Suppliers of car-body parts buy their welding cells from dealers, who also install and repair them. They need a floor-mounted six-axis robot arm that carries its own spot-welding gun, places it anywhere round a body side and closes it on the sheets.

We are a specialist maker and expect to sell 1,000 a year through those dealers. Their fitters have a crane and hand tools, so a worn wrist must come off and go back without anyone resetting its gears. Cells are cramped and full of spatter. The control cabinet stands apart. The robot must still know its position after a weekend without power.

It bolts to the dealers' existing floor plates: eight M20 at (±355, ±295) and (±295, ±355) mm from the swing axis. Tools fit six M10 threads on a 92 mm circle with one 10 mm dowel. Electrode caps are the 16 mm type of ISO 5821.

| Need | Target |
|---|---|
| Payload, gun included | 165 kg |
| Its centre of mass | up to 500 mm ahead of the wrist's bend axis, 300 mm off the flange axis |
| Reach, swing axis to wrist centre | 2,702 mm |
| Swing | at least 160° each way |
| Speed | at least 100°/s at swing, shoulder and elbow, 150°/s at the wrist |
| Repeatability | 0.3 mm |
| Mass with gun | at most 1,300 kg |
| Body behind the swing axis, arm upright | within 750 mm |
| Weld force | 4 kN |
| Gun opening, throat depth | at least 75 mm, 350 mm |
| Mean welding current | 3 kA |
| Cooling | at least 3 l/min per electrode from 4 bar |
| Supply | 400 V, 5 kW on average, without the welding power |
| Protection | IP54 |
| Factory cost with gun | 40,000 euros |

**Design reasoning**

**1. What the load asks**

The load weighs 165 × 9.81 = 1,619 N. Its centre can lie √(500² + 300²) = 583 mm from the wrist centre, which puts 944 N m on wrist roll and bend. At 300 mm off the flange axis it puts 486 N m on twist. At the shoulder, load and arm together come to an estimated 8,800 N m at full forward lean, with the load at the flange. The 4 kN weld force closes inside the gun. The worst accident is a swing overrun at full speed, about 6 kJ.

**2. Links that just reach**

The shoulder stands 325 mm ahead of the swing axis. The lower arm is 1,150 mm long, and the forearm runs 1,225 mm forward from a point 300 mm above the elbow. At 76° of lean the reach is 325 + 1,150 sin 76° + √(300² + 1,225²) = 2,702 mm.

**3. Holding up the shoulder**

A 4.5 kW motor through 193:1 gives 29 × 193 × 0.85 = 4,760 N m continuously, about half of what is needed.
- A motor twice as large would draw its holding current whenever the arm leans, and would be one more type to buy and stock.
- A counterweight 600 mm behind the shoulder would need 5,100 / (9.81 × 0.6 × sin 76°) = 890 kg, which breaks the mass limit.
- I choose two nested coil springs in a swinging housing. They pull 24 kN at full lean on a 214 mm lever, which is 5,100 N m. With the arm upright, the pull passes through the shoulder axis and gives no moment.

The housing's rear corner lies 601 mm behind the swing axis and 315 mm beside it, so it sweeps 679 mm.

**4. Drives, axis by axis**

Three equal motors serve the main axes and three smaller equal ones the wrist; this helps cost and dealers' stock. I use cycloidal reducers for shock strength and repeatability. Their own bearings carry the joints; at the wrist bend a ball bearing on the far side helps.

| Axis | Holds, N m | Drive continuous / peak | Reducer allows | Motor at full speed |
|---|---|---|---|---|
| Swing | – | 3,700 / 7,800 | 7,840 | 3,180 rpm |
| Shoulder | 5,200 after springs, at 35° (4,650 with the load at the flange) | 4,700 / 12,200 | 12,250 | 3,700 rpm |
| Elbow | 4,200 | 4,500 / 9,300 | 9,310 | 3,850 rpm |
| Roll, bend | 944 from the load alone | 951 / 2,050 | 2,058 | 4,490, 4,250 rpm |
| Twist | 486 | 618 / 1,220 | 1,225 | 4,410 rpm |

Main motors run to 4,000 rpm and wrist motors to 5,000. Twelve M16 screws at 120 kN hold the lower arm to the shoulder reducer. Friction gives 0.15 × 12 × 120 kN × 0.105 m = 22.7 kN m, nearly twice the peak.

**5. A full turn with cables through the middle**

A motor on the swing axis would block the cable way. It stands beside the axis, and a 28:120 spur pair drives a hollow reducer round a 65 mm bore.

The end stop needs crushable cups to absorb an overrun. With a cup and buffer on each side, a fixed block would take 244 mm at a radius of 292 mm, and the dog another 44 mm. That costs 56° and leaves 152° each way. I let the block slide 51 mm each way along a pin, which gives 180°. A cup folding 58 mm at 83 kN takes 4.8 kJ; the block's friction must take the rest, which is to be tested. To be safe without it, the swing must slow from 125 to 100°/s: 6 × (100 / 125)² = 3.8 kJ, which leaves a fifth for errors in the 6 kJ and in the cups' force. The motor must be cut off before the stop: pushing on with 27 kN, it would add 1.6 kJ.

**6. A slim wrist that comes off whole**

Motors at the wrist would hang 26 kg at the far end, among the spatter. They sit above the elbow and drive three concentric shafts. Most of the reduction lies after the bevel gears, so the twist train carries 1,220 / (81 × 0.85) = 18 N m at peak.

The wrist leaves with its two inner shafts. They slide out of splines, and the shimmed bevel gears stay undisturbed. The splines differ in length, so they enter one after another.

**7. Iron where it is stiff, aluminium where it is carried**

Base, turntable, lower arm, forearm and wrist housings are ductile iron. The elbow housing, motor plate and collar are aluminium, since the shoulder lifts them; the forearm is too slim to give up iron's stiffness. Cut from solid, the lower arm would need a block of over 800 kg; a cored casting with 8 mm walls suits the cost and the volume.

**8. A gun whose weight stays near the flange**

A C-shaped gun has its actuator in line with the electrode. That would move 11.7 kg forward by about 670 mm and add 77 N m at the bend axis. I use scissor arms, with the caps 458 mm ahead of the hinge and the actuator 216 mm behind it.
- A weld takes 4 × 458 / 216 = 8.5 kN of the actuator's rated 10 kN.
- Each bolted current joint has about 1,660 mm² of silvered contact: 1.8 A/mm² at 3 kA.
- Laminate bushes keep the current out of hinge and actuator.
- The two electrodes are cooled in parallel, so neither gets the other's warm water.

**9. Cables and hoses**

The harness twists over 560 mm on the swing axis: 180° / 0.56 m = 321° per metre, against 400 allowed for its encoder cables. It is clamped on both sides of shoulder and elbow, with a free loop at each. None of it enters the wrist. A lithium cell in the rear box keeps the encoders' turn counts.

**Making**

- Housings and lower arm: sand cast, mostly with 1.5° draft and 3 to 4 mm of stock on machined faces, then milled. Heavy seats need risers or chills.
- Gears: 16MnCr5, hobbed, case hardened and ground. Pinions are keyed and fitted cold.
- Pins, shafts, sleeve and guide: turned, except the two inner wrist shafts, which are sawn from tube and bar; ground where bearings run.
- Gun arms, frames and bracket: milled or cut from 6061-T6. Dowels set the caps' position.
- Flat covers and sheet brackets: laser cut, bent where needed.
- Electrode holders and shanks: copper, bent or turned.
- Bought: motors, reducers, bevel gears, bearings, seals, transformer, gun actuator and current shunt.

**Assembly and service**

1. On the upturned turntable, fit the swing reducer, base and sleeve. Turn it over; add the stop and motor.
2. Fit the shoulder reducer, lower arm and motor.
3. Close the springs in a press. Hold the rod out with a jack while the balancer is pinned on, then fit its lid. Before it is unpinned, the jack must hold the springs again, which press with 7 kN even upright; a warning plate isn't in the model yet.
4. Build the wrist on a bench and shim its bevel gears. Slide it into the joined forearm and elbow housing, add hand, motors and elbow reducer, and hang this on the lower arm.
5. Draw in the harness and close the box.
6. Fit insulator, bracket and gun.

For a wrist change the fitter takes off the gun, turns the roll axis to bring each screw clear of the hand, and removes sixteen M6 screws. Afterwards the wrist's zeros are set again with keys and a pin in their slots and hole. The rear panel lies on the floor with its plugs in, so the cell is changed under power. Only the encoders' 5 V may stay on: the cabinet must feed it separately, so that the 400 V is locked off first.

**Check**

| Target | Verdict |
|---|---|
| Payload and its centre | To be tested for the shoulder and elbow motors' heat. With the load's centre 583 mm out, the stretched arm at 35° needs about 5,200 N m, more than the 4,700 that the drive lifts continuously. Holding still takes at most 5,200 / 193 = 26.9 N m of the motor's 29, since gear friction then helps; long waits go on the brake. The elbow's estimated 4,200 N m leaves only 7% of its drive. If they overheat, the shoulder needs stiffer springs and the elbow a larger motor. Shoulder, elbow, roll and bend then also exceed their reducers' 6,000 h rating. That costs life, not strength: the load's 944 N m is far below the 2,058 allowed, but leaves 6,000 × (824 / 944)^(10/3) = 3,800 h of turning at rated speed, and the hand's own weight takes off more |
| Reach | Met: 2,702 mm |
| Swing | Met: 180° each way |
| Speed | Met: 115°/s at the slowest main axis (100°/s, at the swing, after the change), 175°/s at the slowest wrist axis |
| Repeatability | To be tested |
| Mass | Met: specified at 1,080 kg; my sum of the links is nearer 1,175 kg, so the first is to be weighed |
| Body behind axis | Met: 679 mm |
| Weld force | Met: 2,100 N m / 458 mm = 4.6 kN rated, after friction |
| Opening, throat | Met: about 87 mm with new caps; 404 mm |
| Current | To be tested for heating |
| Cooling | To be tested; 4 l/min should take 1.5 bar |
| Supply, IP54 | To be tested |
| Position after a weekend | Not shown: the cell's capacity must be set against the encoders' standby current |
| Wrist change, floor plate, tool face, caps | Met: sixteen screws and three splines free the wrist; eight 22 mm holes as briefed; six M10 on 92 mm, one 10 mm dowel; 16 mm caps |
| Cost | Not costed; quotes must be summed before release. Served by castings, shared motors and sheet covers |

Weak spots that stay open:
- The wrist reducers are rated at 824 and 490 N m for 6,000 h. With the load at its furthest, roll and bend pass that even without the hand's own weight, and twist comes within 1% of it. Shoulder and elbow pass theirs too, 4,900 and 3,724 N m by catalogue. Life must be tested, and the buyer asked for the hours wanted; more would take larger reducers.
- The reducers and the gun actuator are made to order.
- The hoses and cables that feed the gun are fitted on site; the arm carries only brackets and bosses for them. Whether the mass and cost targets include them is to be asked.
- Shoulder and elbow buffers hold the drive or a slow overrun, not one at full speed.
- The elbow has a buffer only at its downward end, and the wrist axes have none. There the controller must keep the limits, which for roll and twist are the 210° that a welding dress allows. For shoulder, elbow and wrist it must do so with a safety-rated limit that brakes them in time from full speed; the stopping distances are to be measured.
- The turntable's shoulder seat, the elbow housing's web, and the balancer shell's bosses and rear end may hide shrink voids. First castings are to be sectioned there.

To do next, since the model that follows has none of these changes:
1. Before its release: swing speed and cut-off, axis limits, encoder supply, cell capacity, warning plate, cost, the buyer's answers.
2. On the first robot, before any is sold: the tests named above.

design.py (build123d, millimetres) builds the pieces and their assembly, and ends with product, the parts list, where each made piece names the folder of its shop programs. Its other words: bodies: what moves as one, the first standing still; joins: how the copies of a body hold; joints: a tree, each at 0 in the pose drawn; stops: copies that meet at the end of a range; loops: pins that close a linkage; couples: gears, screws, belts and cables; springs: their two ends; order: each copy with the way it comes from, and how far; show: about six seconds of the product at work; stands: false if it is held, hung or bolted down; mounted: what a wall, door or bench holds; yearly: how many are made in a year; spec: the ratings, loads, sizes and flows of such a product; drives: what moves each axis; tools: tool points with their payload; harnesses: wires and cables with their ends, holds and runs, cut to length; tolerances: datums, sizes and fits that matter, by piece. Part 1 of 6:

FILE: design.py
"""Six-axis spot-welding robot, 165 kg payload and 2702 mm reach, with an X-type servo gun."""
import functools
import math
from collections import namedtuple

from build123d import *


Round = namedtuple("Round", "u v r")  # an arc of an outline, by its centre; hollow if r is negative


def polar(radius, angle, about=(0, 0)):
    return about[0] + radius * math.cos(math.radians(angle)), about[1] + radius * math.sin(math.radians(angle))


def ring(diameter, count, start=0, about=(0, 0)):
    """The points of a bolt circle."""
    return [polar(diameter / 2, start + 360 * k / count, about) for k in range(count)]


def oblong(u0, u1, v0, v1, radius=0):
    return [(u0, v0, radius), (u1, v0, radius), (u1, v1, radius), (u0, v1, radius)]


def disc(diameter, about=(0, 0)):
    return [Round(*about, diameter / 2)]


def grid(us, vs):
    return [(u, v) for u in us for v in vs]


def shifted(points, by):
    return [(p[0] + by[0], p[1] + by[1], *p[2:]) for p in points]


# ---------------------------------------------------------------- Axes and pose
SHOULDER = (325, 650)
ARM_LENGTH = 1150
ELBOW_OFFSET = 300
FOREARM_LENGTH = 1225
FLANGE_DISTANCE = 225
ARM_LEAN = 22  # from upright
FOREARM_DIP = 52  # below level

# ---------------------------------------------------------------- Shop sizes
CENTRE = (0, 0)
DRAFT = 1.5
STOCK = 4  # on the machined faces of castings
LEAD_IN = 0.8
SLIP = 0.04  # comes off a spigot
SEAT = 0.012  # goes onto a bearing seat
RING_FIT = 0.02  # comes off the bore for a bearing's outer ring that is pressed in; its inner ring then slides
RING_PLAY = 0.02  # goes onto the bore for an outer ring that floats, or that retaining compound holds
GEAR_FIT = 0.02  # comes off the bore of a keyed gear that is pressed cold onto a tube, on the bench, with 12 kN at most
PRESS = 0.05  # goes onto a bush or shank that only its fit holds
DOWEL_OVER, DOWEL_TIGHT, DOWEL_FREE = 0.01, -0.03, 0.03  # the gun's m6 dowels; the reamers for the hole that grips one and for the hole that lifts off it
DOWEL_POSITION = 0.03  # the zone of each hole in the two wide pairs of dowels, at the horn and the motor plate
MILLED = 0.06  # goes onto a pilot bore that is too large for the boring head
FLOAT, PIN_PLAY = 0.1, 0.3  # end play of a circlip in its groove, and of a pin under its circlip
PITCH = {3: 0.5, 4: 0.7, 5: 0.8, 6: 1, 8: 1.25, 10: 1.5, 12: 1.75, 16: 2, 24: 3}
CLEAR = {3: 3.4, 4: 4.5, 5: 5.5, 6: 6.6, 8: 9, 10: 11, 12: 13.5, 16: 17.5}
HEAD = {3: 5.5, 4: 7, 5: 8.5, 6: 10, 8: 13, 10: 16, 12: 18, 16: 24}
PORT, PORT_PITCH, GREASE_WAY = 10, 1, 5  # grease ports
HOME_SLOT, HOME_PIN = (6, 4), 6  # with an axis at zero, a setting key or pin enters both its links

Key = namedtuple("Key", "width height length seat")  # DIN 6885; seat: its depth in the shaft
MAIN_KEY, MOTOR_KEY, TUBE_KEY = Key(10, 8, 50, 5), Key(6, 6, 28, 3.5), Key(6, 4, 28, 2.5)  # the last is of the low form, for a tube's wall
WHEEL_KEY, CROSS_KEY, SMALL_KEY = Key(8, 7, 20, 4), Key(6, 6, 16, 3.5), Key(5, 5, 18, 3)  # no wrist key bears over 100 MPa at peak torque
Clip = namedtuple("Clip", "shaft groove width thick outer")  # DIN 471
ROD_CLIP, PIVOT_CLIP, EYE_CLIP = Clip(40, 37.5, 1.85, 1.75, 46.5), Clip(25, 23.9, 1.3, 1.2, 30.5), Clip(16, 15.2, 1.1, 1, 20)
STOP_CLIP = Clip(45, 42.5, 1.85, 1.75, 52)
STOP_PIN = STOP_CLIP.shaft - 0.1
SHAFT_WASHER, ADAPTER_WASHER = (5.5, 18, 2), (10.5, 25, 4)  # ISO 7094 and DIN 7349
PLAIN_WASHERS = {10: (10.5, 20, 2), 12: (13, 24, 2.5)}  # ISO 7089 300 HV, so that the heads don't sink into the aluminium
SPRING_WASHER = (8.4, 18, 2)  # DIN 6796, pressed flat by 15 kN

# ---------------------------------------------------------------- Motors and reducers
Motor = namedtuple("Motor", "square flange corner pilot spigot circle screw stator brake cap cap_d rotor shaft reach key end_screw seal")
MAIN_MOTOR = Motor(180, 20, 50, 114.3, 4, 200, 12, 210, 262, 305, 110, 96, 35, 79, MAIN_KEY, 8, (125, 3))
WRIST_MOTOR = Motor(130, 12, 36, 110, 5, 145, 8, 122, 165, 212, 84, 66, 22, 50, MOTOR_KEY, 6, (116, 2))
SHAFT_SHOULDER = 8  # from a motor's flange to the shoulder of its shaft
MAIN_POWER_SOCKET, MAIN_ENCODER_SOCKET = (108, 0, -140), (67, 0, -284)
WRIST_POWER_SOCKET, WRIST_ENCODER_SOCKET = (50, -26, -180), (50, 26, -180)

Reducer = namedtuple("Reducer", "flange circle spigot output output_circle boss length")
J2_REDUCER = Reducer(325, 304, 280, 250, 210, 170, 120)
J3_REDUCER = Reducer(295, 274, 250, 220, 180, 140, 110)
REDUCER_FLANGE = (15, 45)  # from the output face
REDUCER_MOTOR = 185  # from the output face to the motor's flange
CASE_SCREWS = 16

HAND_FLANGE, HAND_SPIGOT, HAND_OUTPUT, HAND_BOSS = 170, 130, 112, 68  # the J4 and J5 reducers
HAND_FLANGE_AT, HAND_LENGTH, HAND_GRIP, HAND_SINK, HAND_PORT = (16, 85), 98, 88, 7, 32
HAND_CASE_CIRCLE, HAND_RATIO, J6_RATIO, J4_INPUT_SEAT = 156, 61, 81, (76, 108)
INPUT_COLLAR = (56, 68)
HAND_CASE_HOLES, HAND_OUTPUT_HOLES = ring(HAND_CASE_CIRCLE, 16, 11.25), ring(92, 16, 11.25)  # each holds three times the rated torque by friction

# ---------------------------------------------------------------- Base and connector box
FOOT, FOOT_WAIST, FOOT_HEIGHT = 385, 345, 32
ANCHOR_HOLES = grid((-355, 355), (-295, 295)) + grid((-295, 295), (-355, 355))  # for M20
DRUM_D, DRUM_TOP, NECK_D, NECK_TOP = 600, 132, 500, 196
BASE_DECK = (102, 125)
BASE_RIBS, RIB_THICK = range(-150, 151, 30), 18  # under the deck; the cables pass at the rear
J1_DRAIN_ANGLE, J1_DRAIN_HEIGHT = 22.5, 34  # in the reducer's case, behind a notch in the neck
J1_HOME_ANGLE = 34
# J1 stop: the turntable's dog pushes a block along a pin onto a buffer, so that the axis reaches 180 both ways and no further. The drive's peak gives 27 kN there.
# An overrun at full speed and payload brings 6 kJ: the cup behind the buffer then folds up by 58 under 83 kN, which with the block's friction takes 6.3 kJ, and is renewed.
STOP_TURN, STOP_AXIS, STOP_TRAVEL = 15, (292, 186), 51  # the stop stands turned about J1, from the far side toward the rear
STOP_BLOCK, STOP_HEIGHTS, STOP_SPIGOT, STOP_CUP, STOP_RING = (44, 72), (141, 249), (64, 8), (70, 88, 5), (46, 70, 12)
STOP_LUGS, STOP_TOP, STOP_FACE, STOP_DOG = (170, 222), 224, 215, (44, 320, 228)
BOX_FRONT, BOX_STEP, BOX_REAR, BOX_HALF = -310, -452, -545, 160
BOX_WALL = -326
BOX_SCREWS = grid((-105, 105), (80, 148))
PANEL_THICK = 4
GASKET_THICK, GASKET_SQUEEZE, GASKET_WINDOW = 2, 0.4, oblong(-131, 131, 61, 271, 10)
PANEL_BACK, PANEL_EDGE = BOX_REAR - GASKET_THICK + GASKET_SQUEEZE, oblong(-154, 154, 38, 294, 8)
PANEL_SCREWS = grid((-142, 142), (50, 166, 282))
POWER_SOCKET, SIGNAL_SOCKET = (70, 136), (-70, 136)
EARTH_BAR, EARTH_BAR_AT, EARTH_PITCH, EARTH_BOLT = (116, 12, 8), 76, 8, (55, 138)
EARTH_STUDS = grid((-50, 50), (EARTH_BAR_AT,))
TOOTHED_WASHER = (6.4, 11, 0.7)
SOCKET_LENGTHS = {POWER_SOCKET: 130, SIGNAL_SOCKET: 103}  # between the screws of bulkhead housings of the sizes 24 B and 16 B
BOARD_SIZE, BOARD_AT, BOARD_POST = (160, 80, 1.6), (0, 215), 10
BOARD_HOLES = grid((-74, 0, 74), (-34, 34))
CELL_AT, CELL_HOLDER_HOLES = (38, 18), [(-23.24, 6), (23.24, -6)]  # AA cell holder
SWITCH_AT = (-30, 300)
SWITCH_SCREWS = grid((SWITCH_AT[0] - 40, SWITCH_AT[0] + 40), (312,))
GLAND_AT, GLAND_THREAD, GLAND_LENGTH = (0, 82), (32, 1.5), 34  # the only way from the box into the open base

# ---------------------------------------------------------------- J1 and turntable
J1_CARRIER_HOLES, J1_CASE_HOLES, J1_GEAR_HOLES = ring(270, 12, 15), ring(415, 16, 11.25), ring(126, 6)
J1_SEAT, J1_GEAR_AT, J1_BEARING_AT, J1_MOTOR_FACE = 205, 262, 292, 340
J1_MODULE, J1_TEETH, J1_GEAR_BORE, J1_MOTOR_ANGLE = 2.5, (28, 120), 106, 126
J1_MOTOR_AT = polar(J1_MODULE * sum(J1_TEETH) / 2, J1_MOTOR_ANGLE)
SLEEVE_D, SLEEVE_TOP, SLEEVE_HOLES = 75, 330, ring(96, 4, 45)
TABLE_D, TABLE_LUGS = 800, (-30, 30, 188)
J1_PORTS = [(-50, -120), (-120, -50)]
J2_FACE = -100  # the lower arm's joint face
UPRIGHT_FACES = (-60, 70)
TRUNNION, BALANCER_Y, HORN_GAP, HORN_BOSS = (-300, 650), -165, 160, 51
TRUNNION_HOLES = ring(70, 4, 45)
HORN_SEAT, HORN_FOOT, HORN_PARTING, HORN_PADS = 300, 325, -331, -372
HORN_SCREWS, HORN_DOWELS = grid((-130, -55, 25, 100), (-248,)), grid((-92, 62), (-240,))
GUARD_SCREWS = grid((-115, -15), (505,))
STOP_Y, BUFFER = -83, (40, 20)
J2_STOPS = [(561, 722), (69, 666)]  # the seats of the front and rear buffers
Tie = namedtuple("Tie", "at heading")  # a tie bracket on a far face, and the way its bundle runs
TABLE_TIES, TABLE_TIE_FACE = [Tie((125, 755), 25), Tie((305, 845), 55)], 74
SADDLE_AT, SADDLE_FACE, SADDLE_HOLES = (0, 660), 18, [(-28, 0), (28, 0)]  # holds the harness over the J1 axis
TRUNK_D, BRANCH_D = 23.5, 19  # the harness in its sleeve, before and after the leads of J1 and J2 leave it
TIE_HOLES, TIE_HEIGHT, TIE_THICK, TIE_BACK = [(-14, 0), (14, 0)], 52, 5, 24

# ---------------------------------------------------------------- Lower arm
ARM_PARTING, ARM_INNER, ARM_WALL = -132, -118, 8
# Rows: height along the arm, rear edge, front edge, outer face.
ARM_ROWS = [(0, -70, 164, -196), (150, -80, 181, -278), (320, -95, 184, -290), (480, -107, 169, -290),
            (640, -120, 148, -290), (800, -133, 127, -287), (960, -134, 118, -262), (1120, -132, 118, -244)]
ELBOW_HUB = (0, ARM_LENGTH)
SHOULDER_HUB_D, ELBOW_HUB_D = 344, 314
HUB_CAP_D = 90
J3_FACE, SHOULDER_FLOOR, ELBOW_FLOOR, WEB_SEAT = -110, -138, -148, -250
J2_ARM_SCREWS = [ring(J2_REDUCER.output_circle, 16, 11.25)[k] for k in (0, 3, 4, 5, 6, 9, 10, 11, 12, 13, 14, 15)]
DISH = [(-149, -30, 12), Round(0, 0, 150), (124, 88, 12), (58, 24, 14), Round(0, 0, -60), (-56, -34, 14)]
WINDOW = [(88, 124, 12), Round(0, 0, 150), (-147, 38, 12), (-54, 36, 14), Round(0, 0, -60), (24, 58, 14)]
DISH_SCREWS, WINDOW_SCREWS = [polar(132, a) for a in (225, 292.5, 0)], [polar(132, a) for a in (90, 135)]
WEB_CIRCLE, WEB_ANGLES = 244, (-5, 115, 180)
WEB_SCREWS = [polar(WEB_CIRCLE / 2, a) for a in WEB_ANGLES]
CAP_SCREWS = ring(100, 2)
ROD_PIN, CLEVIS, PIN_FACES = (-215, 0), (-192, -138), (-328, -118)
PIN_COVER_D, PIN_COVER_FACE = 110, -338
PIN_COVER_SCREWS = ring(84, 2, 90, ROD_PIN)
J2_LUG, J3_LUG, LUG_WIDTH = (-66, 255), (20, 915), 48
LUG_PAD, LUG_RIB = (104, 16), (22, 50)  # inside the arm, behind each lug and from side wall to side wall: width, and depth from the inner face
CABLE_WINDOWS, WINDOW_FACE = (480, 720), -113
CLAMP_SIZE, CLAMP_BORE, CLAMP_HOLES, CLAMP_PINCH = (116, 58, 20), 40, grid((-46, 46), (44,)), 30
ARM_BOND = (0, 636)
DRESS_FACE, DRESS_OUT = -294, -322
UPPER_DRESS_FEET, LOWER_DRESS_FEET = grid((-28, 72), (594,)), grid((-32, 68), (392,))
DRESS_PLUGS = [(-10, 770), (-26, 296)]

# ---------------------------------------------------------------- Balancer, along its rod from the trunnions
SHELL_D, SHELL_REAR, SHELL_FRONT, SHELL_BOSS = 300, -320, 203, 158
SHELL_PILOT, PLATE_THICK, GUIDE_D, ROD_D = 260, 22, 70, 50
SHELL_SCREWS, GUIDE_SCREWS, LID_SCREWS = ring(278, 12, 15), ring(88, 4, 45), ring(104, 4, 45)
SPRING_SEAT = SHELL_FRONT - 5
EYE_LENGTH, ROD_LENGTH, DISC_THICK = 150, 515, 22
NEEDLE_SEAT, EYE_FACE = (49.95, 24), 25  # P7, for a needle bearing NK 40/20 behind its seal
THRUST_WASHER, GUIDE_FLANGE, GUIDE_PORT = (52, 78, 1.5), (102, 18), 8
ROD_EYE_D, TRUNNION_HEAD = 79, 12
Spring = namedtuple("Spring", "wire outer coils free")
OUTER_SPRING, INNER_SPRING = Spring(24, 242, 6.5, 535), Spring(19, 186, 8.5, 535)  # together 7.2 kN upright and 24 kN at full lean
SPRING_PILOTS, SPRING_STEP = (191, 145), 5  # each spring is centred at both ends

# ---------------------------------------------------------------- Elbow housing and forearm, along the forearm from J3
FOREARM_AXIS = (0, ELBOW_OFFSET)
ELBOW_DRUM_D, GEARBOX_D = 384, 272
MOTOR_FACE, GEARBOX_REAR, GEARBOX_WALL, GEARBOX_FRONT = 190, 210, 316, 335
WRIST_MODULE, WRIST_TEETH = 2, {"J4": (28, 68), "J5": (28, 68), "J6": (43, 53)}
WRIST_CENTRES = WRIST_MODULE * sum(WRIST_TEETH["J4"]) / 2
SPUR_BACKLASH, MITRE_BACKLASH = 0.05, 0.04  # off each tooth of the wrist's gears
MOTOR_ANGLES = {"J4": 90, "J5": 202, "J6": -22}
GEAR_AT, GEAR_WIDTH = {"J4": 283, "J5": 255, "J6": 231}, 16
# Each gear's nose runs in a bearing in the gear behind it, and the last in the motor plate, which leaves the stack a little end play
GEAR_BEARINGS, NOSE_LENGTH, STACK_PLAY = {"J4": "6910", "J5": "6908", "J6": "6005"}, 12, 0.5
NOSE_AT = {"J4": GEAR_AT["J5"] + GEAR_WIDTH - NOSE_LENGTH, "J5": GEAR_AT["J6"] + GEAR_WIDTH - NOSE_LENGTH, "J6": GEARBOX_REAR + STACK_PLAY - NOSE_LENGTH}
PLATE_SCREWS = [polar(118, a) for a in (18, 52, 128, 162)] + [(-16, -90), (16, -90)]
PLATE_DOWELS = [polar(120, a) for a in (35, 145)]  # they set the centres of the three spur pairs
DRESS_BOSSES, DRESS_BOSS_TOP = (248, 290), 464
GEARBOX_INLET, GEARBOX_OUTLET, OUTLET_FACE = (0, -62), polar(102, MOTOR_ANGLES["J6"]), 326  # for grease
J3_STOP = (236, 55)
ELBOW_TIES, ELBOW_TIE_FACE = [Tie((-55, -150), 125), Tie((-62, 148), 45)], 62
FOREARM_STEP, FOREARM_END, COLLAR_D = 513, 900, 170
FOREARM_SPIGOTS, FOREARM_SCREWS, COLLAR_SCREWS = (90, 76), ring(118, 12, 15), ring(96, 12, 15)
COLLAR_PORT, COLLAR_SEAL, FOREARM_SEAL = (83, 936), FOREARM_END + 10, 348
J4_BEARING_AT, J5_MIDDLE_AT = 328, 1047
SHAFT_ENDS = {"J4": (297, 978), "J5": (NOSE_AT["J5"], 1179), "J6": (218, 1210)}
SHAFT_SIZES, J4_TUBE = {"J4": (40, 32), "J5": (30, 21 + RING_PLAY), "J6": (15, 0)}, 45  # seats and bores
SEAL_LAND, J5_LAND = 44.9, 29.95  # the ends of the two drawn tubes, as ground
SHAFT_KEYS = {"J4": 312.5, "J5": 1164, "J6": 1200}
# The wrist comes off as a unit with the J5 and J6 shafts: J4 is turned to bring each of its 16 case screws clear of the hand, and three splines slide apart.
# They are involute splines of full depth, each of another length, so that they enter one after the other
Spline = namedtuple("Spline", "teeth length")
SPLINES = {"J4": Spline(63, 30), "J5": Spline(48, 23), "J6": Spline(23, 16)}  # half their teeth carry the peak torque with 20 MPa at most
SPLINE_MODULE, SPLINE_PLAY, HOB_RELIEF = 0.6, 0.06, 10
NECK_FILLETS, NECK_LAND = {"J5": 4, "J6": 2}, 8  # left by the ball mills on the two shafts that are too long for the lathe
SPLINE_TIP, SPLINE_BORE, SPLINE_NECK = 1, -0.75, -1.5  # in modules outside the pitch circle
STEADIES = (380, 780)  # sealed bearings in the honed J5 tube: the J6 shaft runs at 3580 rpm at most, and whirls with the tube only above 7000
SHIM, WHEEL_SHIM, PINION_SHIM = (15.1, 20, 1), (25.1, 32, 1), (40.1, 46, 1)  # behind each mitre gear, ground to set its mesh

# ---------------------------------------------------------------- Wrist, from its centre
J4_FACE, WRIST_NECK_D, HEAD_D, HEAD_FACES, HEAD_SPIGOT = -170, 88, 114, (-55, 68), 90
NECK_PAD, J5_HOME = -49, (-120, 0)
END_CAP_D = 68
HAND_D, HAND_FACES, BRIDGE_FACE, BARREL_SEAT = 220, (-140, -58), 69, 146
COVER_D, COVER_HEIGHT, COVER_SCREWS, COVER_PORT = 184, 25, ring(HAND_CASE_CIRCLE, 4, 45), (0, -66)
CROSS_TEETH = 51
CROSS_AXES = [CENTRE, (WRIST_MODULE * CROSS_TEETH, 0)]
CROSS_BEARINGS, CROSS_CLIP, CROSS_GEAR = (38, 72), 84, (93, 111)
CHEEK_R, CHEEK_SEAT, CHEEK_BEARING_AT, CHEEK_FLOOR, CHEEK_TOP, CHEEK_LID = 67, 77, 78, 92, 116, 4
CHEEK_SCREWS = grid((106,), (-44, 44)) + grid((130,), (-29, 29))
CHEEK_PORT = (CROSS_AXES[1][0] / 2, 104)
HOUSING_PORTS = [(HAND_D / 2, (0, HEAD_FACES[0] - HAND_PORT), 27), (69, (118, 0), 50)]  # J5 outlet and J6 inlet: height, place, depth
CHEEK_LID_SCREWS = [polar(61, a) for a in (90, 150, 210, 270)] + [polar(61, a, CROSS_AXES[1]) for a in (-90, -30, 30, 90)]
Mitre = namedtuple("Mitre", "teeth face bore hub front back key")  # front, back: from the apex
BIG_MITRE, SMALL_MITRE = Mitre(30, 11, 25, 40, 29, 51, WHEEL_KEY), Mitre(20, 9, 15, 28, 15, 35, SMALL_KEY)
BIG_PINION = Mitre(30, 11, SHAFT_SIZES["J5"][0], 46, 31, 39, TUBE_KEY)
PINION_BEARING_AT, PINION_RECESS, PINION_SEAT = 40, 45, (46, 76)
BARREL_D, BARREL_LENGTH, BARREL_PILOT, BARREL_SCREWS = 134, 63, 104, ring(120, 12, 15)
J6_REAR, J6_PORT = 130, 186
TOOL_FLANGE_D, TOOL_FLANGE_THICK = 118, 14
TOOL_HOLES, TOOL_DOWELS, OUTPUT_SCREWS = ring(92, 6), ring(92, 2, 90), ring(66, 12, 15)

# ---------------------------------------------------------------- Gun, from the wrist centre
ADAPTER_AT, BRACKET_AT, BRACKET_END, BRACKET_HALF = 237, 292, 466, 43
BRACKET_SCREWS, BRACKET_DOWEL, TAB_SCREWS = grid((-26, 26), (-15, 15)), (0, 30), grid((312,), (-14, 14))
BRACKET_WEB, TINE_WEB, FORK_PLAY, FORK_LEAD = 24, 8, 0.1, 2
ADAPTER_SEAT, ADAPTER_COLLAR, ADAPTER_POCKET, CUP_BORE, CUP_HEIGHT = 14, 3, 29, 25.4, 26
FIXED_HALF, MOVING_HALF, CHEEK_HALF, FRAME_HALF, FORK_HALF = 25, 23, 40, 55, 75
GUN_PIVOT, CASE_EYE, ROD_EYE = (745, -5), (521, -206), (535, 240)
# At fork, frame and hinge, two hardened dowels a side set the caps' place and alone carry 4 kN at the caps, with 180 MPa on the aluminium at most.
# They are driven on through to part a joint. The screws are drawn to 30 kN, which is 137 MPa under their washers.
FORK_SCREWS, FORK_DOWELS = (grid(xs, (-28, 28)) for xs in ((404, 452), (428,)))
FRAME_SCREWS, FRAME_DOWELS, GUN_DOWEL = [(614, -62), (653, -62), (653, -98), (680, -98)], [(614, -98), (680, -62)], (12, 28)
EYE_HALF, EYE_BORE, BUSH_COLLAR = 9, 20, 1.75
HINGE_SCREWS, HINGE_DOWELS = (grid(xs, (-70, -118)) for xs in ((729, 765), (747,)))
TRANSFORMER_SCREWS = grid((530, 614), (-25, 115))
UPPER_HOLDER, LOWER_HOLDER, HOLDER_D, HOLDER_DEPTH = (1123, 115), (1116, -165), 30, 55  # 4 kN at the caps bends them with 130 MPa
UPPER_PINCH, LOWER_PINCH = (shifted(grid((-14, -38), (up,)), at) for at, up in ((UPPER_HOLDER, 22), (LOWER_HOLDER, -24)))
CLOCK_PIN, SMALL_DOWEL = 46, (6, 16)  # a dowel this far inside each clamp keeps the caps in line; its M4 thread draws it out
PINCH_SEAT, SLIT, SLITTING_SAW = -12, 2.5, 100
ELECTRODE_X, TIP_GAP, CAP_LENGTH = 1203, 8, 20
JAW_SHUT, JAW_OPEN = -0.99, 10  # the caps meet; they stand 88 apart
WATER_BORE, FITTING, FITTING_HEIGHT, FITTING_LEG, HOSE = 8, 6, 10.5, 19, (8, 6)  # 4 litres a minute to each cap take 1.5 bar
HOLDER_HEAD, HEAD_START = 36, 23  # the lower holder's square head, and its distance from the arm
SHANK_TAPER, SOCKET_DEPTH, SHANK_FLATS = (19, 25), 27, 17  # the 1:10 taper of ISO 1089, size 20: gauge and length; spanner flats twist it free
HOLDER_FLAT, UPPER_PORTS, LOWER_PORT, SHANK_FLAT, SHANK_PORT = 11.5, (86, 70.5), -10.5, 8, 20
MANIFOLD_FACE, MANIFOLD_TOP, GALLERIES = 77, 62, (530, 558)  # supply and return
MANIFOLD_NIPPLES = grid(GALLERIES, ((FRAME_HALF + MANIFOLD_FACE) / 2,))
MANIFOLD_PORTS, MANIFOLD_SCREWS = [(GALLERIES[k % 2], 4 + 13 * k) for k in range(4)], grid((544,), (17, 43))
UPPER_CLIPS, LOWER_CLIPS, CLIP_LOOP = [(830, 140), (1050, 132)], [(840, -190), (1040, -182)], (16, 9)
PRIMARY_GLAND, GLAND_END = (602, 85), -20
SHUNT_ENDS, SHUNT_FACES = [(664, 55), (752, 75)], (-107, -72)
BAR_ENDS, BAR_FACES, TERMINAL_FACE = [(620, -98), (620, -184)], (-80, -58), -94
# Each of the four joints of the welding current is a silvered pad of 1670 mm2 (2.1 A/mm2), which four sprung screws press with 36 MPa.
PAD, PAD_HOLES = (40, 48), grid((-10, 10), (-12, 12))
BAR_TOP, BAR_FOOT, SHUNT_ROOT, SHUNT_TIP = (shifted(PAD_HOLES, at) for at in BAR_ENDS + SHUNT_ENDS)
SHIELD_X, SHIELD_SCREWS = 790, grid([hand * (FIXED_HALF + CHEEK_HALF) / 2 for hand in (-1, 1)], (-95, -40))
SHIELD_SIDE, SHIELD_THICK = -126, 4
GUN_MOTOR_BACK, GUN_MOTOR_TOP = -54, 284  # the actuator's motor housing, from its lower eye
GUN_MOTOR_FOOT, GUN_MOTOR_FRONT, GUN_MOTOR_HALF = 140, 38, 36  # it clears the transformer's gland and screw heads
GUN_SOCKETS = [(-28, 52, 95), (14, 52, 95)]
NIPPLES, TRANSFORMER_TOP = grid((492,), (-135, -90)), 172

# ---------------------------------------------------------------- Frames of the links
FLOOR = Location()
STOP = Rot(0, 0, STOP_TURN)
ARM = Pos(SHOULDER[0], 0, SHOULDER[1]) * Rot(0, ARM_LEAN, 0)
ELBOW = ARM * Pos(0, 0, ARM_LENGTH) * Rot(0, FOREARM_DIP - ARM_LEAN, 0)
FOREARM = ELBOW * Pos(0, 0, ELBOW_OFFSET)
WRIST = FOREARM * Pos(FOREARM_LENGTH, 0, 0)
HAND = WRIST * Rot(0, -FOREARM_DIP, 0)
PIN_AT = polar(ROD_PIN[0], -ARM_LEAN, SHOULDER)
ROD_REACH = math.dist(PIN_AT, TRUNNION)
BALANCER = Pos(TRUNNION[0], BALANCER_Y, TRUNNION[1]) * Rot(0, -math.degrees(math.asin((PIN_AT[1] - TRUNNION[1]) / ROD_REACH)), 0)
DISC_AT = ROD_REACH - EYE_LENGTH - ROD_LENGTH
SPRING_LENGTH = SPRING_SEAT - DISC_AT
ACTUATOR_LENGTH = math.dist(CASE_EYE, ROD_EYE)
ACTUATOR = HAND * Pos(CASE_EYE[0], 0, CASE_EYE[1]) * Rot(0, math.degrees(math.asin((ROD_EYE[0] - CASE_EYE[0]) / ACTUATOR_LENGTH)), 0)


# ================================================================ Features
# A side is the way a face looks ("+Y"); points on it are the two other coordinates, in the order x, y, z.
# Each machined feature enters its sizes in FEATURES, from which the programs take them.
FEATURES = []


def enter(kind, **sizes):
    FEATURES.append(dict(kind=kind, **sizes))


def spot(side, height, at=CENTRE):
    point = list(at)
    point.insert("XYZ".index(side[-1]), height)
    return Vector(*point)


def way(side):
    return spot(side, -1 if side[0] == "-" else 1)


def level(side, height):
    return {"X": Plane.YZ.offset(height), "Y": Plane.XZ.offset(-height), "Z": Plane.XY.offset(height)}[side[-1]]


def on(side, height, at=CENTRE, turn=0):
    """The place on a face whose z looks toward that side."""
    return Plane(spot(side, height, at), spot(side, 0, polar(1, turn)), way(side)).location


def outline(points, inset=0):
    """A sketch inside corners (u, v, radius) and Rounds, listed anticlockwise, drawn in by inset."""
    radii = [p.r if isinstance(p, Round) else 0 for p in points]
    headings = [math.atan2(b[1] - a[1], b[0] - a[0]) + math.asin((ra - rb) / math.dist(a[:2], b[:2]))
                for a, b, ra, rb in zip(points, points[1:] + points[:1], radii, radii[1:] + radii[:1]) if a is not b]
    arcs = []
    for k, after in enumerate(headings):
        point, before = points[k], headings[k - 1]
        if isinstance(point, Round):
            turn, radius, centre = (after - before) % math.copysign(math.tau, point.r), point.r - inset, point[:2]
        else:
            turn = math.remainder(after - before, math.tau)
            sign = math.copysign(1, turn)
            radius = sign * max(point[2] - sign * inset, 0) if point[2:] and point[2] else 0
            centre = polar((inset + radius) / math.cos(turn / 2), math.degrees(before + turn / 2) + 90, point)
        arcs.append([polar(radius, math.degrees(before + turn * f) - 90, centre) for f in (0, 0.5, 1)])
    with BuildSketch() as sketch:
        if arcs:
            with BuildLine():
                for arc, following in zip(arcs, arcs[1:] + arcs[:1]):
                    if arc[0] != arc[2]:
                        ThreePointArc(*arc)
                    Line(arc[2], following[0])
            make_face()
        else:
            with Locations(points[0][:2]):
                Circle(points[0].r - inset)
    return sketch.sketch


def prism(axis, ends, shape, mode=Mode.ADD):
    """An outline or a sketch, extruded between two heights."""
    sketch = outline(shape) if isinstance(shape, list) else shape
    extrude(level(axis, min(ends)) * sketch, amount=abs(ends[1] - ends[0]), dir=way(axis[-1]), mode=mode)


def slab(axis, parting, ends, points, edge=0, draft=DRAFT):
    """A cast body: widest at the parting, drafted toward each end, whose edge is rounded."""
    slope = math.tan(math.radians(draft))
    with BuildPart() as body:
        loft([level(axis, h) * outline(points, abs(h - parting) * slope) for h in sorted({parting, *ends})], ruled=True)
        if edge:
            fillet([e for e in body.edges() if any(abs((e @ 0.5).dot(way(axis)) - h) < 1e-4 for h in ends)], edge)
    return body.part


def spun(side, points, at=CENTRE, mode=Mode.ADD):
    """A half section (radius, height, corner radius), revolved about an axis through at."""
    place = on("+" + side[-1], 0, at, 90)
    revolve(place * (Plane.XZ * outline(points)), Axis(place.position, way(side[-1])), mode=mode)


def blend(part, radius):
    """Fillets the seams that the last feature made."""
    fillet(part.edges(Select.NEW), radius)


def steps(start, *lands):
    """A stepped profile of (diameter, z) points, from lands (diameter, up to z)."""
    return [p for (d, end), begin in zip(lands, (start, *(z for _, z in lands))) for p in ((d, begin), (d, end))]


def led_in(profile, size=0.3):
    """The same profile with a chamfer at each end."""
    (first, start), (last, end) = profile[0], profile[-1]
    return [(first - 2 * size, start), (first, start + size), *profile[1:-1], (last, end - size), (last - 2 * size, end)]


def turned(outside, inside=None, edge=0.5):
    """A round body about z from its outer and inner profile; square outside corners are chamfered."""
    inner = inside or [(0, outside[0][1]), (0, outside[-1][1])]
    corners = [Vector(d / 2, z) for d, z in outside + inner[::-1]]
    section = []
    for before, corner, after in zip(corners[-1:] + corners, corners, corners[1:] + corners[:1]):
        a, b = corner - before, after - corner
        size = min(edge, 0.4 * a.length, 0.4 * b.length)
        square = corner.X > 0 and size > 0.1 and a.normalized().cross(b.normalized()).Z > 0.99
        section += [corner - a.normalized() * size, corner + b.normalized() * size] if square else [corner]
    enter("turned", section=[(p.X, p.Y) for p in section])
    spun("Z", [(p.X, p.Y) for p in section])


def sunk(side, height, points, section):
    """Cuts a round tool's half section (radius, height above the face) at each point."""
    with BuildPart() as tool:
        spun("Z", section)
    add([on(side, height, p) * tool.part for p in points], clean=False, mode=Mode.SUBTRACT)


def faced(side, height, region, above=STOCK + 2, island=None):
    """A flat face or pocket floor within a region; an island (diameter, centre) stays as a spigot."""
    sketch = outline(region) - outline(disc(*island)) if island else outline(region)
    enter("faced", side=side, height=height, region=region, above=above, island=island)
    extrude(level(side, height) * sketch, amount=above, dir=way(side), clean=False, mode=Mode.SUBTRACT)
    if island:
        r = island[0] / 2
        sunk(side, height, [island[1]], [(r + 1, above - LEAD_IN - 1), (r + 1, above + 1), (r - LEAD_IN - 1, above + 1)])


def bored(side, height, at, d, depth, lead=LEAD_IN, above=0, fine=False):
    """A flat-bottomed seat with a lead-in; fine: finished by the boring head, though it lies too deep for one."""
    enter("bored", side=side, height=height, at=at, d=d, depth=depth, lead=lead, above=above, fine=fine or lead > 0)
    mouth = [(d / 2, -lead), (d / 2 + lead, 0)] if lead else [(d / 2, above)]
    sunk(side, height, [at], [(0, -depth), (d / 2, -depth), *mouth, (0, mouth[-1][1])])


def spotfaced(side, height, points, d, above=STOCK + 2):
    enter("spotfaced", side=side, height=height, points=points, d=d, above=above)
    sunk(side, height, points, oblong(0, d / 2, 0, above))


def drilled(side, height, points, d, depth, ream=False, blind=None):
    """Plain holes; blind: how much deeper than the reamer the drill goes in a blind one."""
    enter("drilled", side=side, height=height, points=points, d=d, depth=depth, ream=ream, blind=blind)
    if ream and blind is not None:
        r = pilot_drill(d) / 2
        sunk(side, height, points, [(0, -depth - blind - 0.6 * r), *[(r, -depth - blind)] * (blind > 0), (r, -depth), (d / 2, -depth), (d / 2, 0), (0, 0)])
    else:
        sunk(side, height, points, [(0, -depth - 0.3 * d), (d / 2, -depth), (d / 2, 0), (0, 0)])


def pilot_drill(d):
    return round(d, 1) - (0.5 if d > 13 else 0.2)


def tapped(side, height, points, size, depth, drill=None, pitch=None):
    """Threads of that depth; the tap drill goes three pitches further, or as deep as given."""
    pitch = pitch or PITCH[size]
    drill, r = drill or depth + 3 * pitch, round(size - pitch + 0.01, 1) / 2
    enter("tapped", side=side, height=height, points=points, size=size, pitch=pitch, depth=depth, drill=drill, d=2 * r)
    sunk(side, height, points, [(0, -drill - 0.6 * r), (r, -drill), (r, -depth), (size / 2, -depth), (size / 2, 0), (0, 0)])


def clip_groove(side, height, at, d, width):
    enter("groove", side=side, height=height, at=at, d=d, width=width)
    sunk(side, height, [at], oblong(0, d / 2, 0, width))


def channel(side, height, path, width, depth):
    """A groove along a path of corners."""
    enter("channel", side=side, height=height, path=path, width=width, depth=depth)
    with BuildSketch() as track:
        for a, b in zip(path, path[1:]):
            SlotCenterPoint(((a[0] + b[0]) / 2, (a[1] + b[1]) / 2), b, width)
    extrude(level(side, height) * track.sketch, amount=depth, dir=-way(side), mode=Mode.SUBTRACT)


def home_slot(side, height, radii, angle, about=CENTRE):
    channel(side, height, [polar(r, angle, about) for r in radii], *HOME_SLOT)


def grease_port(side, height, at, drill=12, way_depth=0):
    """The thread for a taper plug, and a narrower way on from it."""
    tapped(side, height, [at], PORT, 11 if drill > 12 else 10, drill, PORT_PITCH)
    if way_depth:
        drilled(side, height, [at], GREASE_WAY, way_depth)


def plate(axis, ends, shape):
    """A piece that is cut out of plate or sheet."""
    sketch = outline(shape) if isinstance(shape, list) else shape
    enter("plate", axis=axis, ends=sorted(ends), region=sketch)
    prism(axis, ends, sketch)


def folded(axis, ends, path, thick):
    """A strip bent at right angles along the corners of its middle line; the inside radius is its thickness."""
    enter("folded", axis=axis, path=path, thick=thick)
    points = [Vector(*p) for p in path]
    ways = [(b - a).normalized() for a, b in zip(points, points[1:])]
    flanks = {1: [], -1: []}
    for point, a, b in zip(points, ways[:1] + ways, ways + ways[-1:]):
        out, turn = Vector(a.Y + b.Y, -a.X - b.X) * (thick / 2 / (1 + a.dot(b))), round(a.cross(b).Z)
        for hand, flank in flanks.items():
            flank.append((point.X + hand * out.X, point.Y + hand * out.Y, abs(turn) * thick * (1.5 + hand * turn / 2)))
    prism(axis, ends, flanks[1] + flanks[-1][::-1])


def key_shape(key, middle=0):
    with BuildSketch() as shape:
        with Locations((0, middle)):
            SlotOverall(key.length, key.width, rotation=90)
    return shape.sketch


def keyseat(shaft_d, middle, key):
    enter("keyseat", side="+X", height=shaft_d / 2 - key.seat, middle=middle, key=key)
    prism("X", (shaft_d / 2 - key.seat, shaft_d / 2 + 1), key_shape(key, middle), Mode.SUBTRACT)


def keyway(bore_d, ends, key):
    top = bore_d / 2 - key.seat + key.height + 0.3
    enter("keyway", ends=ends, width=key.width, top=top)
    prism("Z", ends, oblong(0, top, -key.width / 2, key.width / 2), Mode.SUBTRACT)


def half_tooth(module, teeth, radius, backlash):
    """Half the angle of an involute tooth at that radius, in degrees."""
    pressure, pitch_r = math.radians(20), module * teeth / 2
    here = math.acos(min(pitch_r * math.cos(pressure) / radius, 1))
    return math.degrees((math.pi * module / 2 - backlash) / (2 * pitch_r) + math.tan(pressure) - pressure - math.tan(here) + here)


def hobbed(module, teeth, ends, backlash=0.1):
    """Cuts the gaps of a spur gear; a tooth stands on +x."""
    enter("hobbed", module=module, teeth=teeth, ends=ends, backlash=backlash)
    pitch_r, half = module * teeth / 2, 180 / teeth
    flank = [(r, half_tooth(module, teeth, r, backlash)) for r in (pitch_r + f * module for f in (1.2, 0.1, -0.8))]
    root = (pitch_r - 1.25 * module, half - math.degrees(0.33 * module / pitch_r))
    rim = []
    for k in range(teeth):
        falling = [polar(r, 2 * half * k + a) for r, a in (*flank, root)]
        rising = [polar(r, 2 * half * (k + 1) - a) for r, a in (root, *flank[::-1])] + [polar(flank[0][0], 2 * half * (k + 1) + flank[0][1])]
        rim += [Edge.make_three_point_arc(*falling[:3]), Edge.make_line(*falling[2:]), Edge.make_line(falling[3], rising[0]),
                Edge.make_line(*rising[:2]), Edge.make_three_point_arc(*rising[1:4]), Edge.make_line(*rising[3:])]
    prism("Z", ends, Face(Wire.make_circle(pitch_r + 2 * module), [Wire(rim)]), Mode.SUBTRACT)


def spline_d(spline, addendum):
    """The diameter at so many modules outside the pitch circle."""
    return SPLINE_MODULE * (spline.teeth + 2 * addendum)


def necked(spline, start, root):
    """The teeth on a shaft's rear end, and the neck into which the hob runs out."""
    r, z = spline_d(spline, SPLINE_NECK) / 2, start + spline.length
    ends = (z - root, z + NECK_LAND + root)
    for side in ("+X", "-X"):
        enter("neck", side=side, height=0, d=2 * r, ends=ends, root=root)
    spun("Z", [*((r, end, root) for end in ends), *((r + 2 * root, end) for end in ends[::-1])], mode=Mode.SUBTRACT)
    splined(spline, (start, z))


def splined(spline, ends):
    hobbed(SPLINE_MODULE, spline.teeth, ends, SPLINE_PLAY)


def broached(spline, ends):
    """The teeth of a hub; a gap lies on +x."""
    radii = [spline_d(spline, addendum) / 2 for addendum in (-0.8, 0.1, 1.2)]
    flanks = [[polar(r, 360 * k / spline.teeth + hand * half_tooth(SPLINE_MODULE, spline.teeth, r, 0)) for r in radii[::-hand]] for k in range(spline.teeth) for hand in (-1, 1)]
    rim = [edge for flank, following in zip(flanks, flanks[1:] + flanks[:1]) for edge in (Edge.make_three_point_arc(*flank), Edge.make_line(flank[2], following[0]))]
    enter("broached", outline=sum(flanks, []), ends=ends)
    prism("Z", ends, Face(Wire(rim)), Mode.SUBTRACT)


def headed_pin(clip, grip, head):
    """A pin with a head (diameter, height), and a groove to DIN 471 beyond what it grips."""
    d, groove = clip.shaft - SLIP, grip + PIN_PLAY
    with BuildPart() as pin:
        turned(steps(-head[1], (head[0], 0), (d, groove), (clip.groove, groove + clip.width), (d, grip + round(3.3 * clip.width))), edge=0.3)
    return pin.part


def tie_screws(ties):
    return [polar(u, tie.heading, tie.at) for tie in ties for u, _ in TIE_HOLES]


# ================================================================ Base
# A casting is its form less its cores, which run on into their prints; then it is machined.
@functools.cache
def base_form():
    ear = [(175, -FOOT_WAIST, 30), (275, -FOOT, 30), (FOOT, -FOOT, 14), (FOOT, -275, 30), (FOOT_WAIST, -175, 30)]
    foot = [(*polar(math.hypot(u, v), math.degrees(math.atan2(v, u)) + 90 * k), r) for k in range(4) for u, v, r in ear]
    drum, neck = DRUM_D / 2, NECK_D / 2
    with BuildPart() as form:
        add(slab("Z", -STOCK, [FOOT_HEIGHT], foot, 4))
        for lug in (oblong(-200, -108, -FOOT, -320, 10), oblong(320, FOOT + 5, -128, -78, 10)):  # datum lugs
            add(slab("Z", -STOCK, [FOOT_HEIGHT + 2], lug, 4))
        spun("Z", [(0, 20), (338, 20), (336, 42, 6), (drum + 2, 43, 8), (drum, DRUM_TOP, 14), (neck, DRUM_TOP + 5, 10), (neck - 2, NECK_TOP, 4),
                   (neck - 12, NECK_TOP, 4), (neck - 14, 121, 8), (176, 121, 4), (172, BASE_DECK[1] + STOCK), (0, BASE_DECK[1] + STOCK)])
        tunnel = [(BOX_FRONT - STOCK - 4, -BOX_HALF - 3, 8), (-183, -BOX_HALF - 3, 5), Round(0, 0, -240), (-183, BOX_HALF + 3, 5), (BOX_FRONT - STOCK - 4, BOX_HALF + 3, 8)]
        add(slab("Z", 24, [178], tunnel))
        inner, outer = STOP_LUGS  # the stop's two lugs, each with a buttress to the neck, and the pad that keeps its block upright
        lug = slab("Z", -STOCK, [STOP_TOP], oblong(inner, outer, 196, 334, 6), draft=1.1)
        buttress = slab("Z", 24, [NECK_TOP - 5], [(inner + 2, 164, 3), (outer - 2, 96, 3), (outer - 2, 220, 3), (inner + 2, 220, 3)], draft=1.1)
        add([STOP * half for part in (lug, buttress) for half in (part, part.mirror(Plane.YZ))])
        add(STOP * slab("Z", 24, [STOP_HEIGHTS[0] - 2], oblong(-52, 52, 238, 318, 6), draft=1.1))
        add(slab("Z", NECK_TOP + 2, [144], [Round(*polar(r, J1_DRAIN_ANGLE), 16) for r in (neck - 30, neck + 16)], 8), mode=Mode.SUBTRACT)
    return form.part


@functools.cache
def base_cores():
    with BuildPart() as room:
        spun("Z", [(0, -50), (324, -50), (326, -STOCK), (324, 26, 8), (291, 28, 8), (289, 119, 10), (252, 121, 8), (250, 101, 6), (160, 101, 3), (155, BASE_DECK[0] - STOCK), (0, BASE_DECK[0] - STOCK)])
        prism("X", (BOX_FRONT - STOCK - 5, -260), oblong(-70, 70, 50, 102, 14))
        prism("Z", (60, 166), [(-284, -148, 8), (-214, -148, 5), Round(0, 0, -259), (-214, 148, 5), (-284, 148, 8)])
        add(slab("Z", -STOCK, [-30, 6], oblong(-90, 90, -400, 400, 10)))  # the cable gap under the foot
        rib = slab("Z", DRUM_TOP, [20], oblong(70, DRUM_D / 2, -RIB_THICK / 2, RIB_THICK / 2, 6)).split(Plane((DRUM_D / 2, 0, 30), z_dir=(1, 0, 7)), Keep.TOP)
        add([Rot(0, 0, angle) * rib for angle in BASE_RIBS], mode=Mode.SUBTRACT)
    return [room.part]


def make_base():
    under, seat = BASE_DECK
    with BuildPart() as base:
        add(base_form())
        add(base_cores(), mode=Mode.SUBTRACT)
        faced("-Z", 0, oblong(-440, 440, -440, 440, 55))
        spotfaced("-Z", under, J1_CARRIER_HOLES, 28)
        faced("-Z", under, disc(116))
        tapped("-Z", under, SLEEVE_HOLES, 6, 11)
        faced("+Z", seat, disc(400))
        bored("+Z", seat, CENTRE, 200 + MILLED, 6)
        bored("+Z", seat - 6, CENTRE, SLEEVE_D, seat - 6 - under + 1)
        drilled("+Z", seat, J1_CARRIER_HOLES, CLEAR[16], seat - under)
        spotfaced("+Z", FOOT_HEIGHT - 2, ANCHOR_HOLES, 42)
        drilled("-Z", 0, ANCHOR_HOLES, 22, FOOT_HEIGHT)
        faced("-X", BOX_FRONT, oblong(-210, 210, 46, 230, 33), 9)
        tapped("-X", BOX_FRONT, BOX_SCREWS, 8, 17)
        tapped("-X", BOX_FRONT, [EARTH_BOLT], 6, 16)
        home_slot("+Z", NECK_TOP, (232, 254), J1_HOME_ANGLE)
        for side, hand in (("+X", 1), ("-X", -1)):  # on each lug, a face for the circlip and the stop pin's hole
            run = [tuple((STOP * Pos(hand * (STOP_FACE + 10), STOP_AXIS[0] + v)).position)[:2] for v in (-32, 46)]
            channel("+Z", STOP_TOP + 1, run, 20, 72)
            with Locations(STOP):
                drilled(side, hand * STOP_FACE, [STOP_AXIS], STOP_CLIP.shaft, STOP_FACE - STOP_LUGS[0])
    return base.part

def make_stop_block():
    (length, width), (spigot, height) = STOP_BLOCK, STOP_SPIGOT
    half = length / 2 + height
    with BuildPart() as block:
        prism("Z", STOP_HEIGHTS, shifted(oblong(-half, half, -width / 2, width / 2), (0, STOP_AXIS[0])))
        for side, hand in (("+X", 1), ("-X", -1)):
            faced(side, hand * length / 2, disc(156, STOP_AXIS), height, (spigot + PRESS, STOP_AXIS))
        bored("+X", half, STOP_AXIS, STOP_CLIP.shaft, 2 * half + 0.5)
    return block.part


def make_stop_pin():
    """Heat treated as sold, and greased. The drive's peak bends it with 130 MPa, a folding cup with 520."""
    groove, d = STOP_FACE + PIN_PLAY, STOP_PIN
    half = steps(0, (d, groove), (STOP_CLIP.groove, groove + STOP_CLIP.width), (d, STOP_FACE + 7))[1:]
    with BuildPart() as pin:
        turned([(size, -z) for size, z in half[::-1]] + half, edge=0.3)
    return pin.part


def make_crush_cup():
    d, length, floor = STOP_CUP
    with BuildPart() as cup:
        turned(steps(0, (d, length)), steps(0, (STOP_SPIGOT[0], length - floor), (STOP_RING[0], length)))
    return cup.part


@functools.cache
def connector_box_form():
    front, rear = BOX_FRONT + STOCK + 1.5, BOX_REAR - STOCK - 1.5
    side = [(rear, 28, 12), (-375, 28, 20), (-355, 46, 20), (front, 46, 12), (front, 180, 12), (-410, 180, 8), (-410, 250, 12),
            (BOX_STEP + 5.5, 250, 4), (BOX_STEP + 5.5, 338, 12), (-504, 338, 12), (-504, 304, 4), (rear, 304, 12)]
    with BuildPart() as form:
        add(slab("Y", 0, (-BOX_HALF, BOX_HALF), side, 6, 1.2))
        for hand in (-1, 1):  # a rib and a ledge on each side
            add([slab("Y", hand * (BOX_HALF - 2), [hand * (BOX_HALF + 4)], rib, 2) for rib in (oblong(-538, -522, 42, 142, 5), oblong(-400, -320, 56, 68, 5))])
    return form.part


@functools.cache
def connector_box_cores():
    side = [(-531, 38, 10), (-379, 38, 20), (-359, 56, 20), (BOX_WALL - 3, 56, 10), (BOX_WALL - 3, 170, 10), (-420, 170, 14), (-420, 240, 10),
            (-464, 240, 8), (-464, 328, 10), (-494, 328, 10), (-494, 294, 8), (-531, 294, 10)]
    with BuildPart() as room:
        add(slab("Y", 0, (7 - BOX_HALF, BOX_HALF - 7), side, 5, 1.2))
        add(slab("Y", 0, (-130, 130), oblong(-600, -515, 60, 272, 14), 10))
        spun("X", [(0, -345), (12, -345), (12, -262), (0, -260)], GLAND_AT)
    return [room.part]


def make_connector_box():
    with BuildPart() as box:
        add(connector_box_form())
        add(connector_box_cores(), mode=Mode.SUBTRACT)
        faced("+X", BOX_FRONT, oblong(-210, 210, 0, 230, 33), 9)
        drilled("+X", BOX_FRONT, BOX_SCREWS, CLEAR[8], BOX_FRONT - BOX_WALL)
        drilled("+X", BOX_FRONT, [EARTH_BOLT], CLEAR[6], BOX_FRONT - BOX_WALL)
        tapped("+X", BOX_FRONT, [GLAND_AT], GLAND_THREAD[0], 23, pitch=GLAND_THREAD[1])
        faced("+X", BOX_STEP, oblong(-190, 190, 270, 380, 33))
        tapped("+X", BOX_STEP, SWITCH_SCREWS, 5, 17)
        drilled("+X", BOX_STEP, [(SWITCH_AT[0], 310)], 12, 16)
        faced("-X", BOX_REAR, oblong(-210, 210, -20, 350, 33), 9)
        tapped("-X", BOX_REAR, PANEL_SCREWS, 6, 11)
        spotfaced("-X", BOX_WALL, BOX_SCREWS, 20, 10)
        spotfaced("-X", BOX_WALL, shifted([EARTH_BOLT], (-10, 0)) + [GLAND_AT], 44, 10)
    return box.part


def socket_holes(length):
    return grid((-length / 2, length / 2), (-16, 16))


def socket_screws():
    return [p for at, length in SOCKET_LENGTHS.items() for p in shifted(socket_holes(length), at)]


def make_connector_panel():
    faces = (PANEL_BACK - PANEL_THICK, PANEL_BACK)
    with BuildPart() as panel:
        plate("X", faces, PANEL_EDGE)
        for at, length in SOCKET_LENGTHS.items():
            prism("X", faces, shifted(oblong(8.5 - length / 2, length / 2 - 8.5, -18, 18, 3), at), Mode.SUBTRACT)
        drilled("+X", PANEL_BACK, PANEL_SCREWS + EARTH_STUDS, CLEAR[6], PANEL_THICK)
        drilled("+X", PANEL_BACK, shifted(BOARD_HOLES, BOARD_AT), 4.2, PANEL_THICK, ream=True)
        tapped("+X", PANEL_BACK, socket_screws(), 4, PANEL_THICK + 2)
    return panel.part


def make_panel_gasket():
    with BuildPart() as gasket:
        plate("X", (BOX_REAR - GASKET_THICK, BOX_REAR), outline(PANEL_EDGE) - outline(GASKET_WINDOW))
        drilled("+X", BOX_REAR, PANEL_SCREWS, CLEAR[6], GASKET_THICK)
    return gasket.part


def make_backup_board():
    length, width, thick = BOARD_SIZE
    with BuildPart() as board:
        with BuildSketch():
            Rectangle(length, width)
            with Locations(*BOARD_HOLES):
                Circle(1.6, mode=Mode.SUBTRACT)
            with Locations(*shifted(CELL_HOLDER_HOLES, CELL_AT)):
                Circle(2.64 / 2, mode=Mode.SUBTRACT)
        extrude(amount=thick)
    return board.part


# ================================================================ Turntable
def upright_outline():
    return [(62, 262, 14), (318, 262, 14), (322, 392, 45), (545, 505, 80), (584, 600, 80), Round(*SHOULDER, 245), (62, 800, 40)]


@functools.cache
def turntable_form():
    rim, motor_face = TABLE_D / 2, J2_FACE + REDUCER_MOTOR
    web = [(-215, 262, 10), (-80, 262, 10), (-80, 620, 70), (90, 620, 10), (90, 806, 10), (-70, 722, 200), Round(*TRUNNION, 68), (-215, 470, 100)]
    with BuildPart() as form:
        spun("Z", [(0, J1_SEAT - STOCK), (244, J1_SEAT - STOCK), (246, 254, 10), (rim, 258, 4), (rim, 269, 6), (250, 273, 12), (232, 304, 16), (0, 326)])
        add(slab("Y", 0, UPRIGHT_FACES, upright_outline(), 10))
        add(slab("Y", 0, [J2_FACE + 8], disc(364, SHOULDER), 6))
        blend(form, 6)
        add(slab("Y", 0, [motor_face + STOCK], disc(272, SHOULDER), 3))
        blend(form, 6)
        add(slab("Y", 0, (-3, 19), web))  # the far horn
        add(slab("Y", 0, (BALANCER_Y + HORN_GAP - STOCK, BALANCER_Y + HORN_GAP + HORN_BOSS + STOCK), disc(104, TRUNNION), 3))
        add(slab("Y", 0, [J1_MOTOR_AT[1] + 94], oblong(J1_MOTOR_AT[0] - 97, J1_MOTOR_AT[0] + 97, 256, J1_MOTOR_FACE + 8, 16), 6, 1.1))
        add(slab("Y", 0, [-342], oblong(-174, 144, 254, HORN_SEAT + 10, 14), 4, 1.1))
        add(slab("Y", 0, (-26, 26), oblong(345, 445, 264, 290, 6), 3))  # the dog for the zone switch
        width, reach, bottom = STOP_DOG
        add(STOP * slab("Z", 262, [bottom], oblong(-width / 2, width / 2, -reach, -236, 4), 3))  # the dog for the J1 stop
        for angle in TABLE_LUGS:
            add(slab("Z", 266, [288], [Round(*polar(r, angle), 13) for r in (310, 368)], 4))
        for x, seat in J2_STOPS:
            add(slab("Y", 0, [STOP_Y - 21], [(x - 24, seat - 110, 12), (x + 30, seat - 70, 20), (x + 30, seat + 6, 6), (x - 24, seat + 6, 6)], 3))
        for tie in TABLE_TIES:
            add(slab("Y", UPRIGHT_FACES[1] - 8, [TABLE_TIE_FACE + STOCK], disc(62, tie.at), 2))
    return form.part
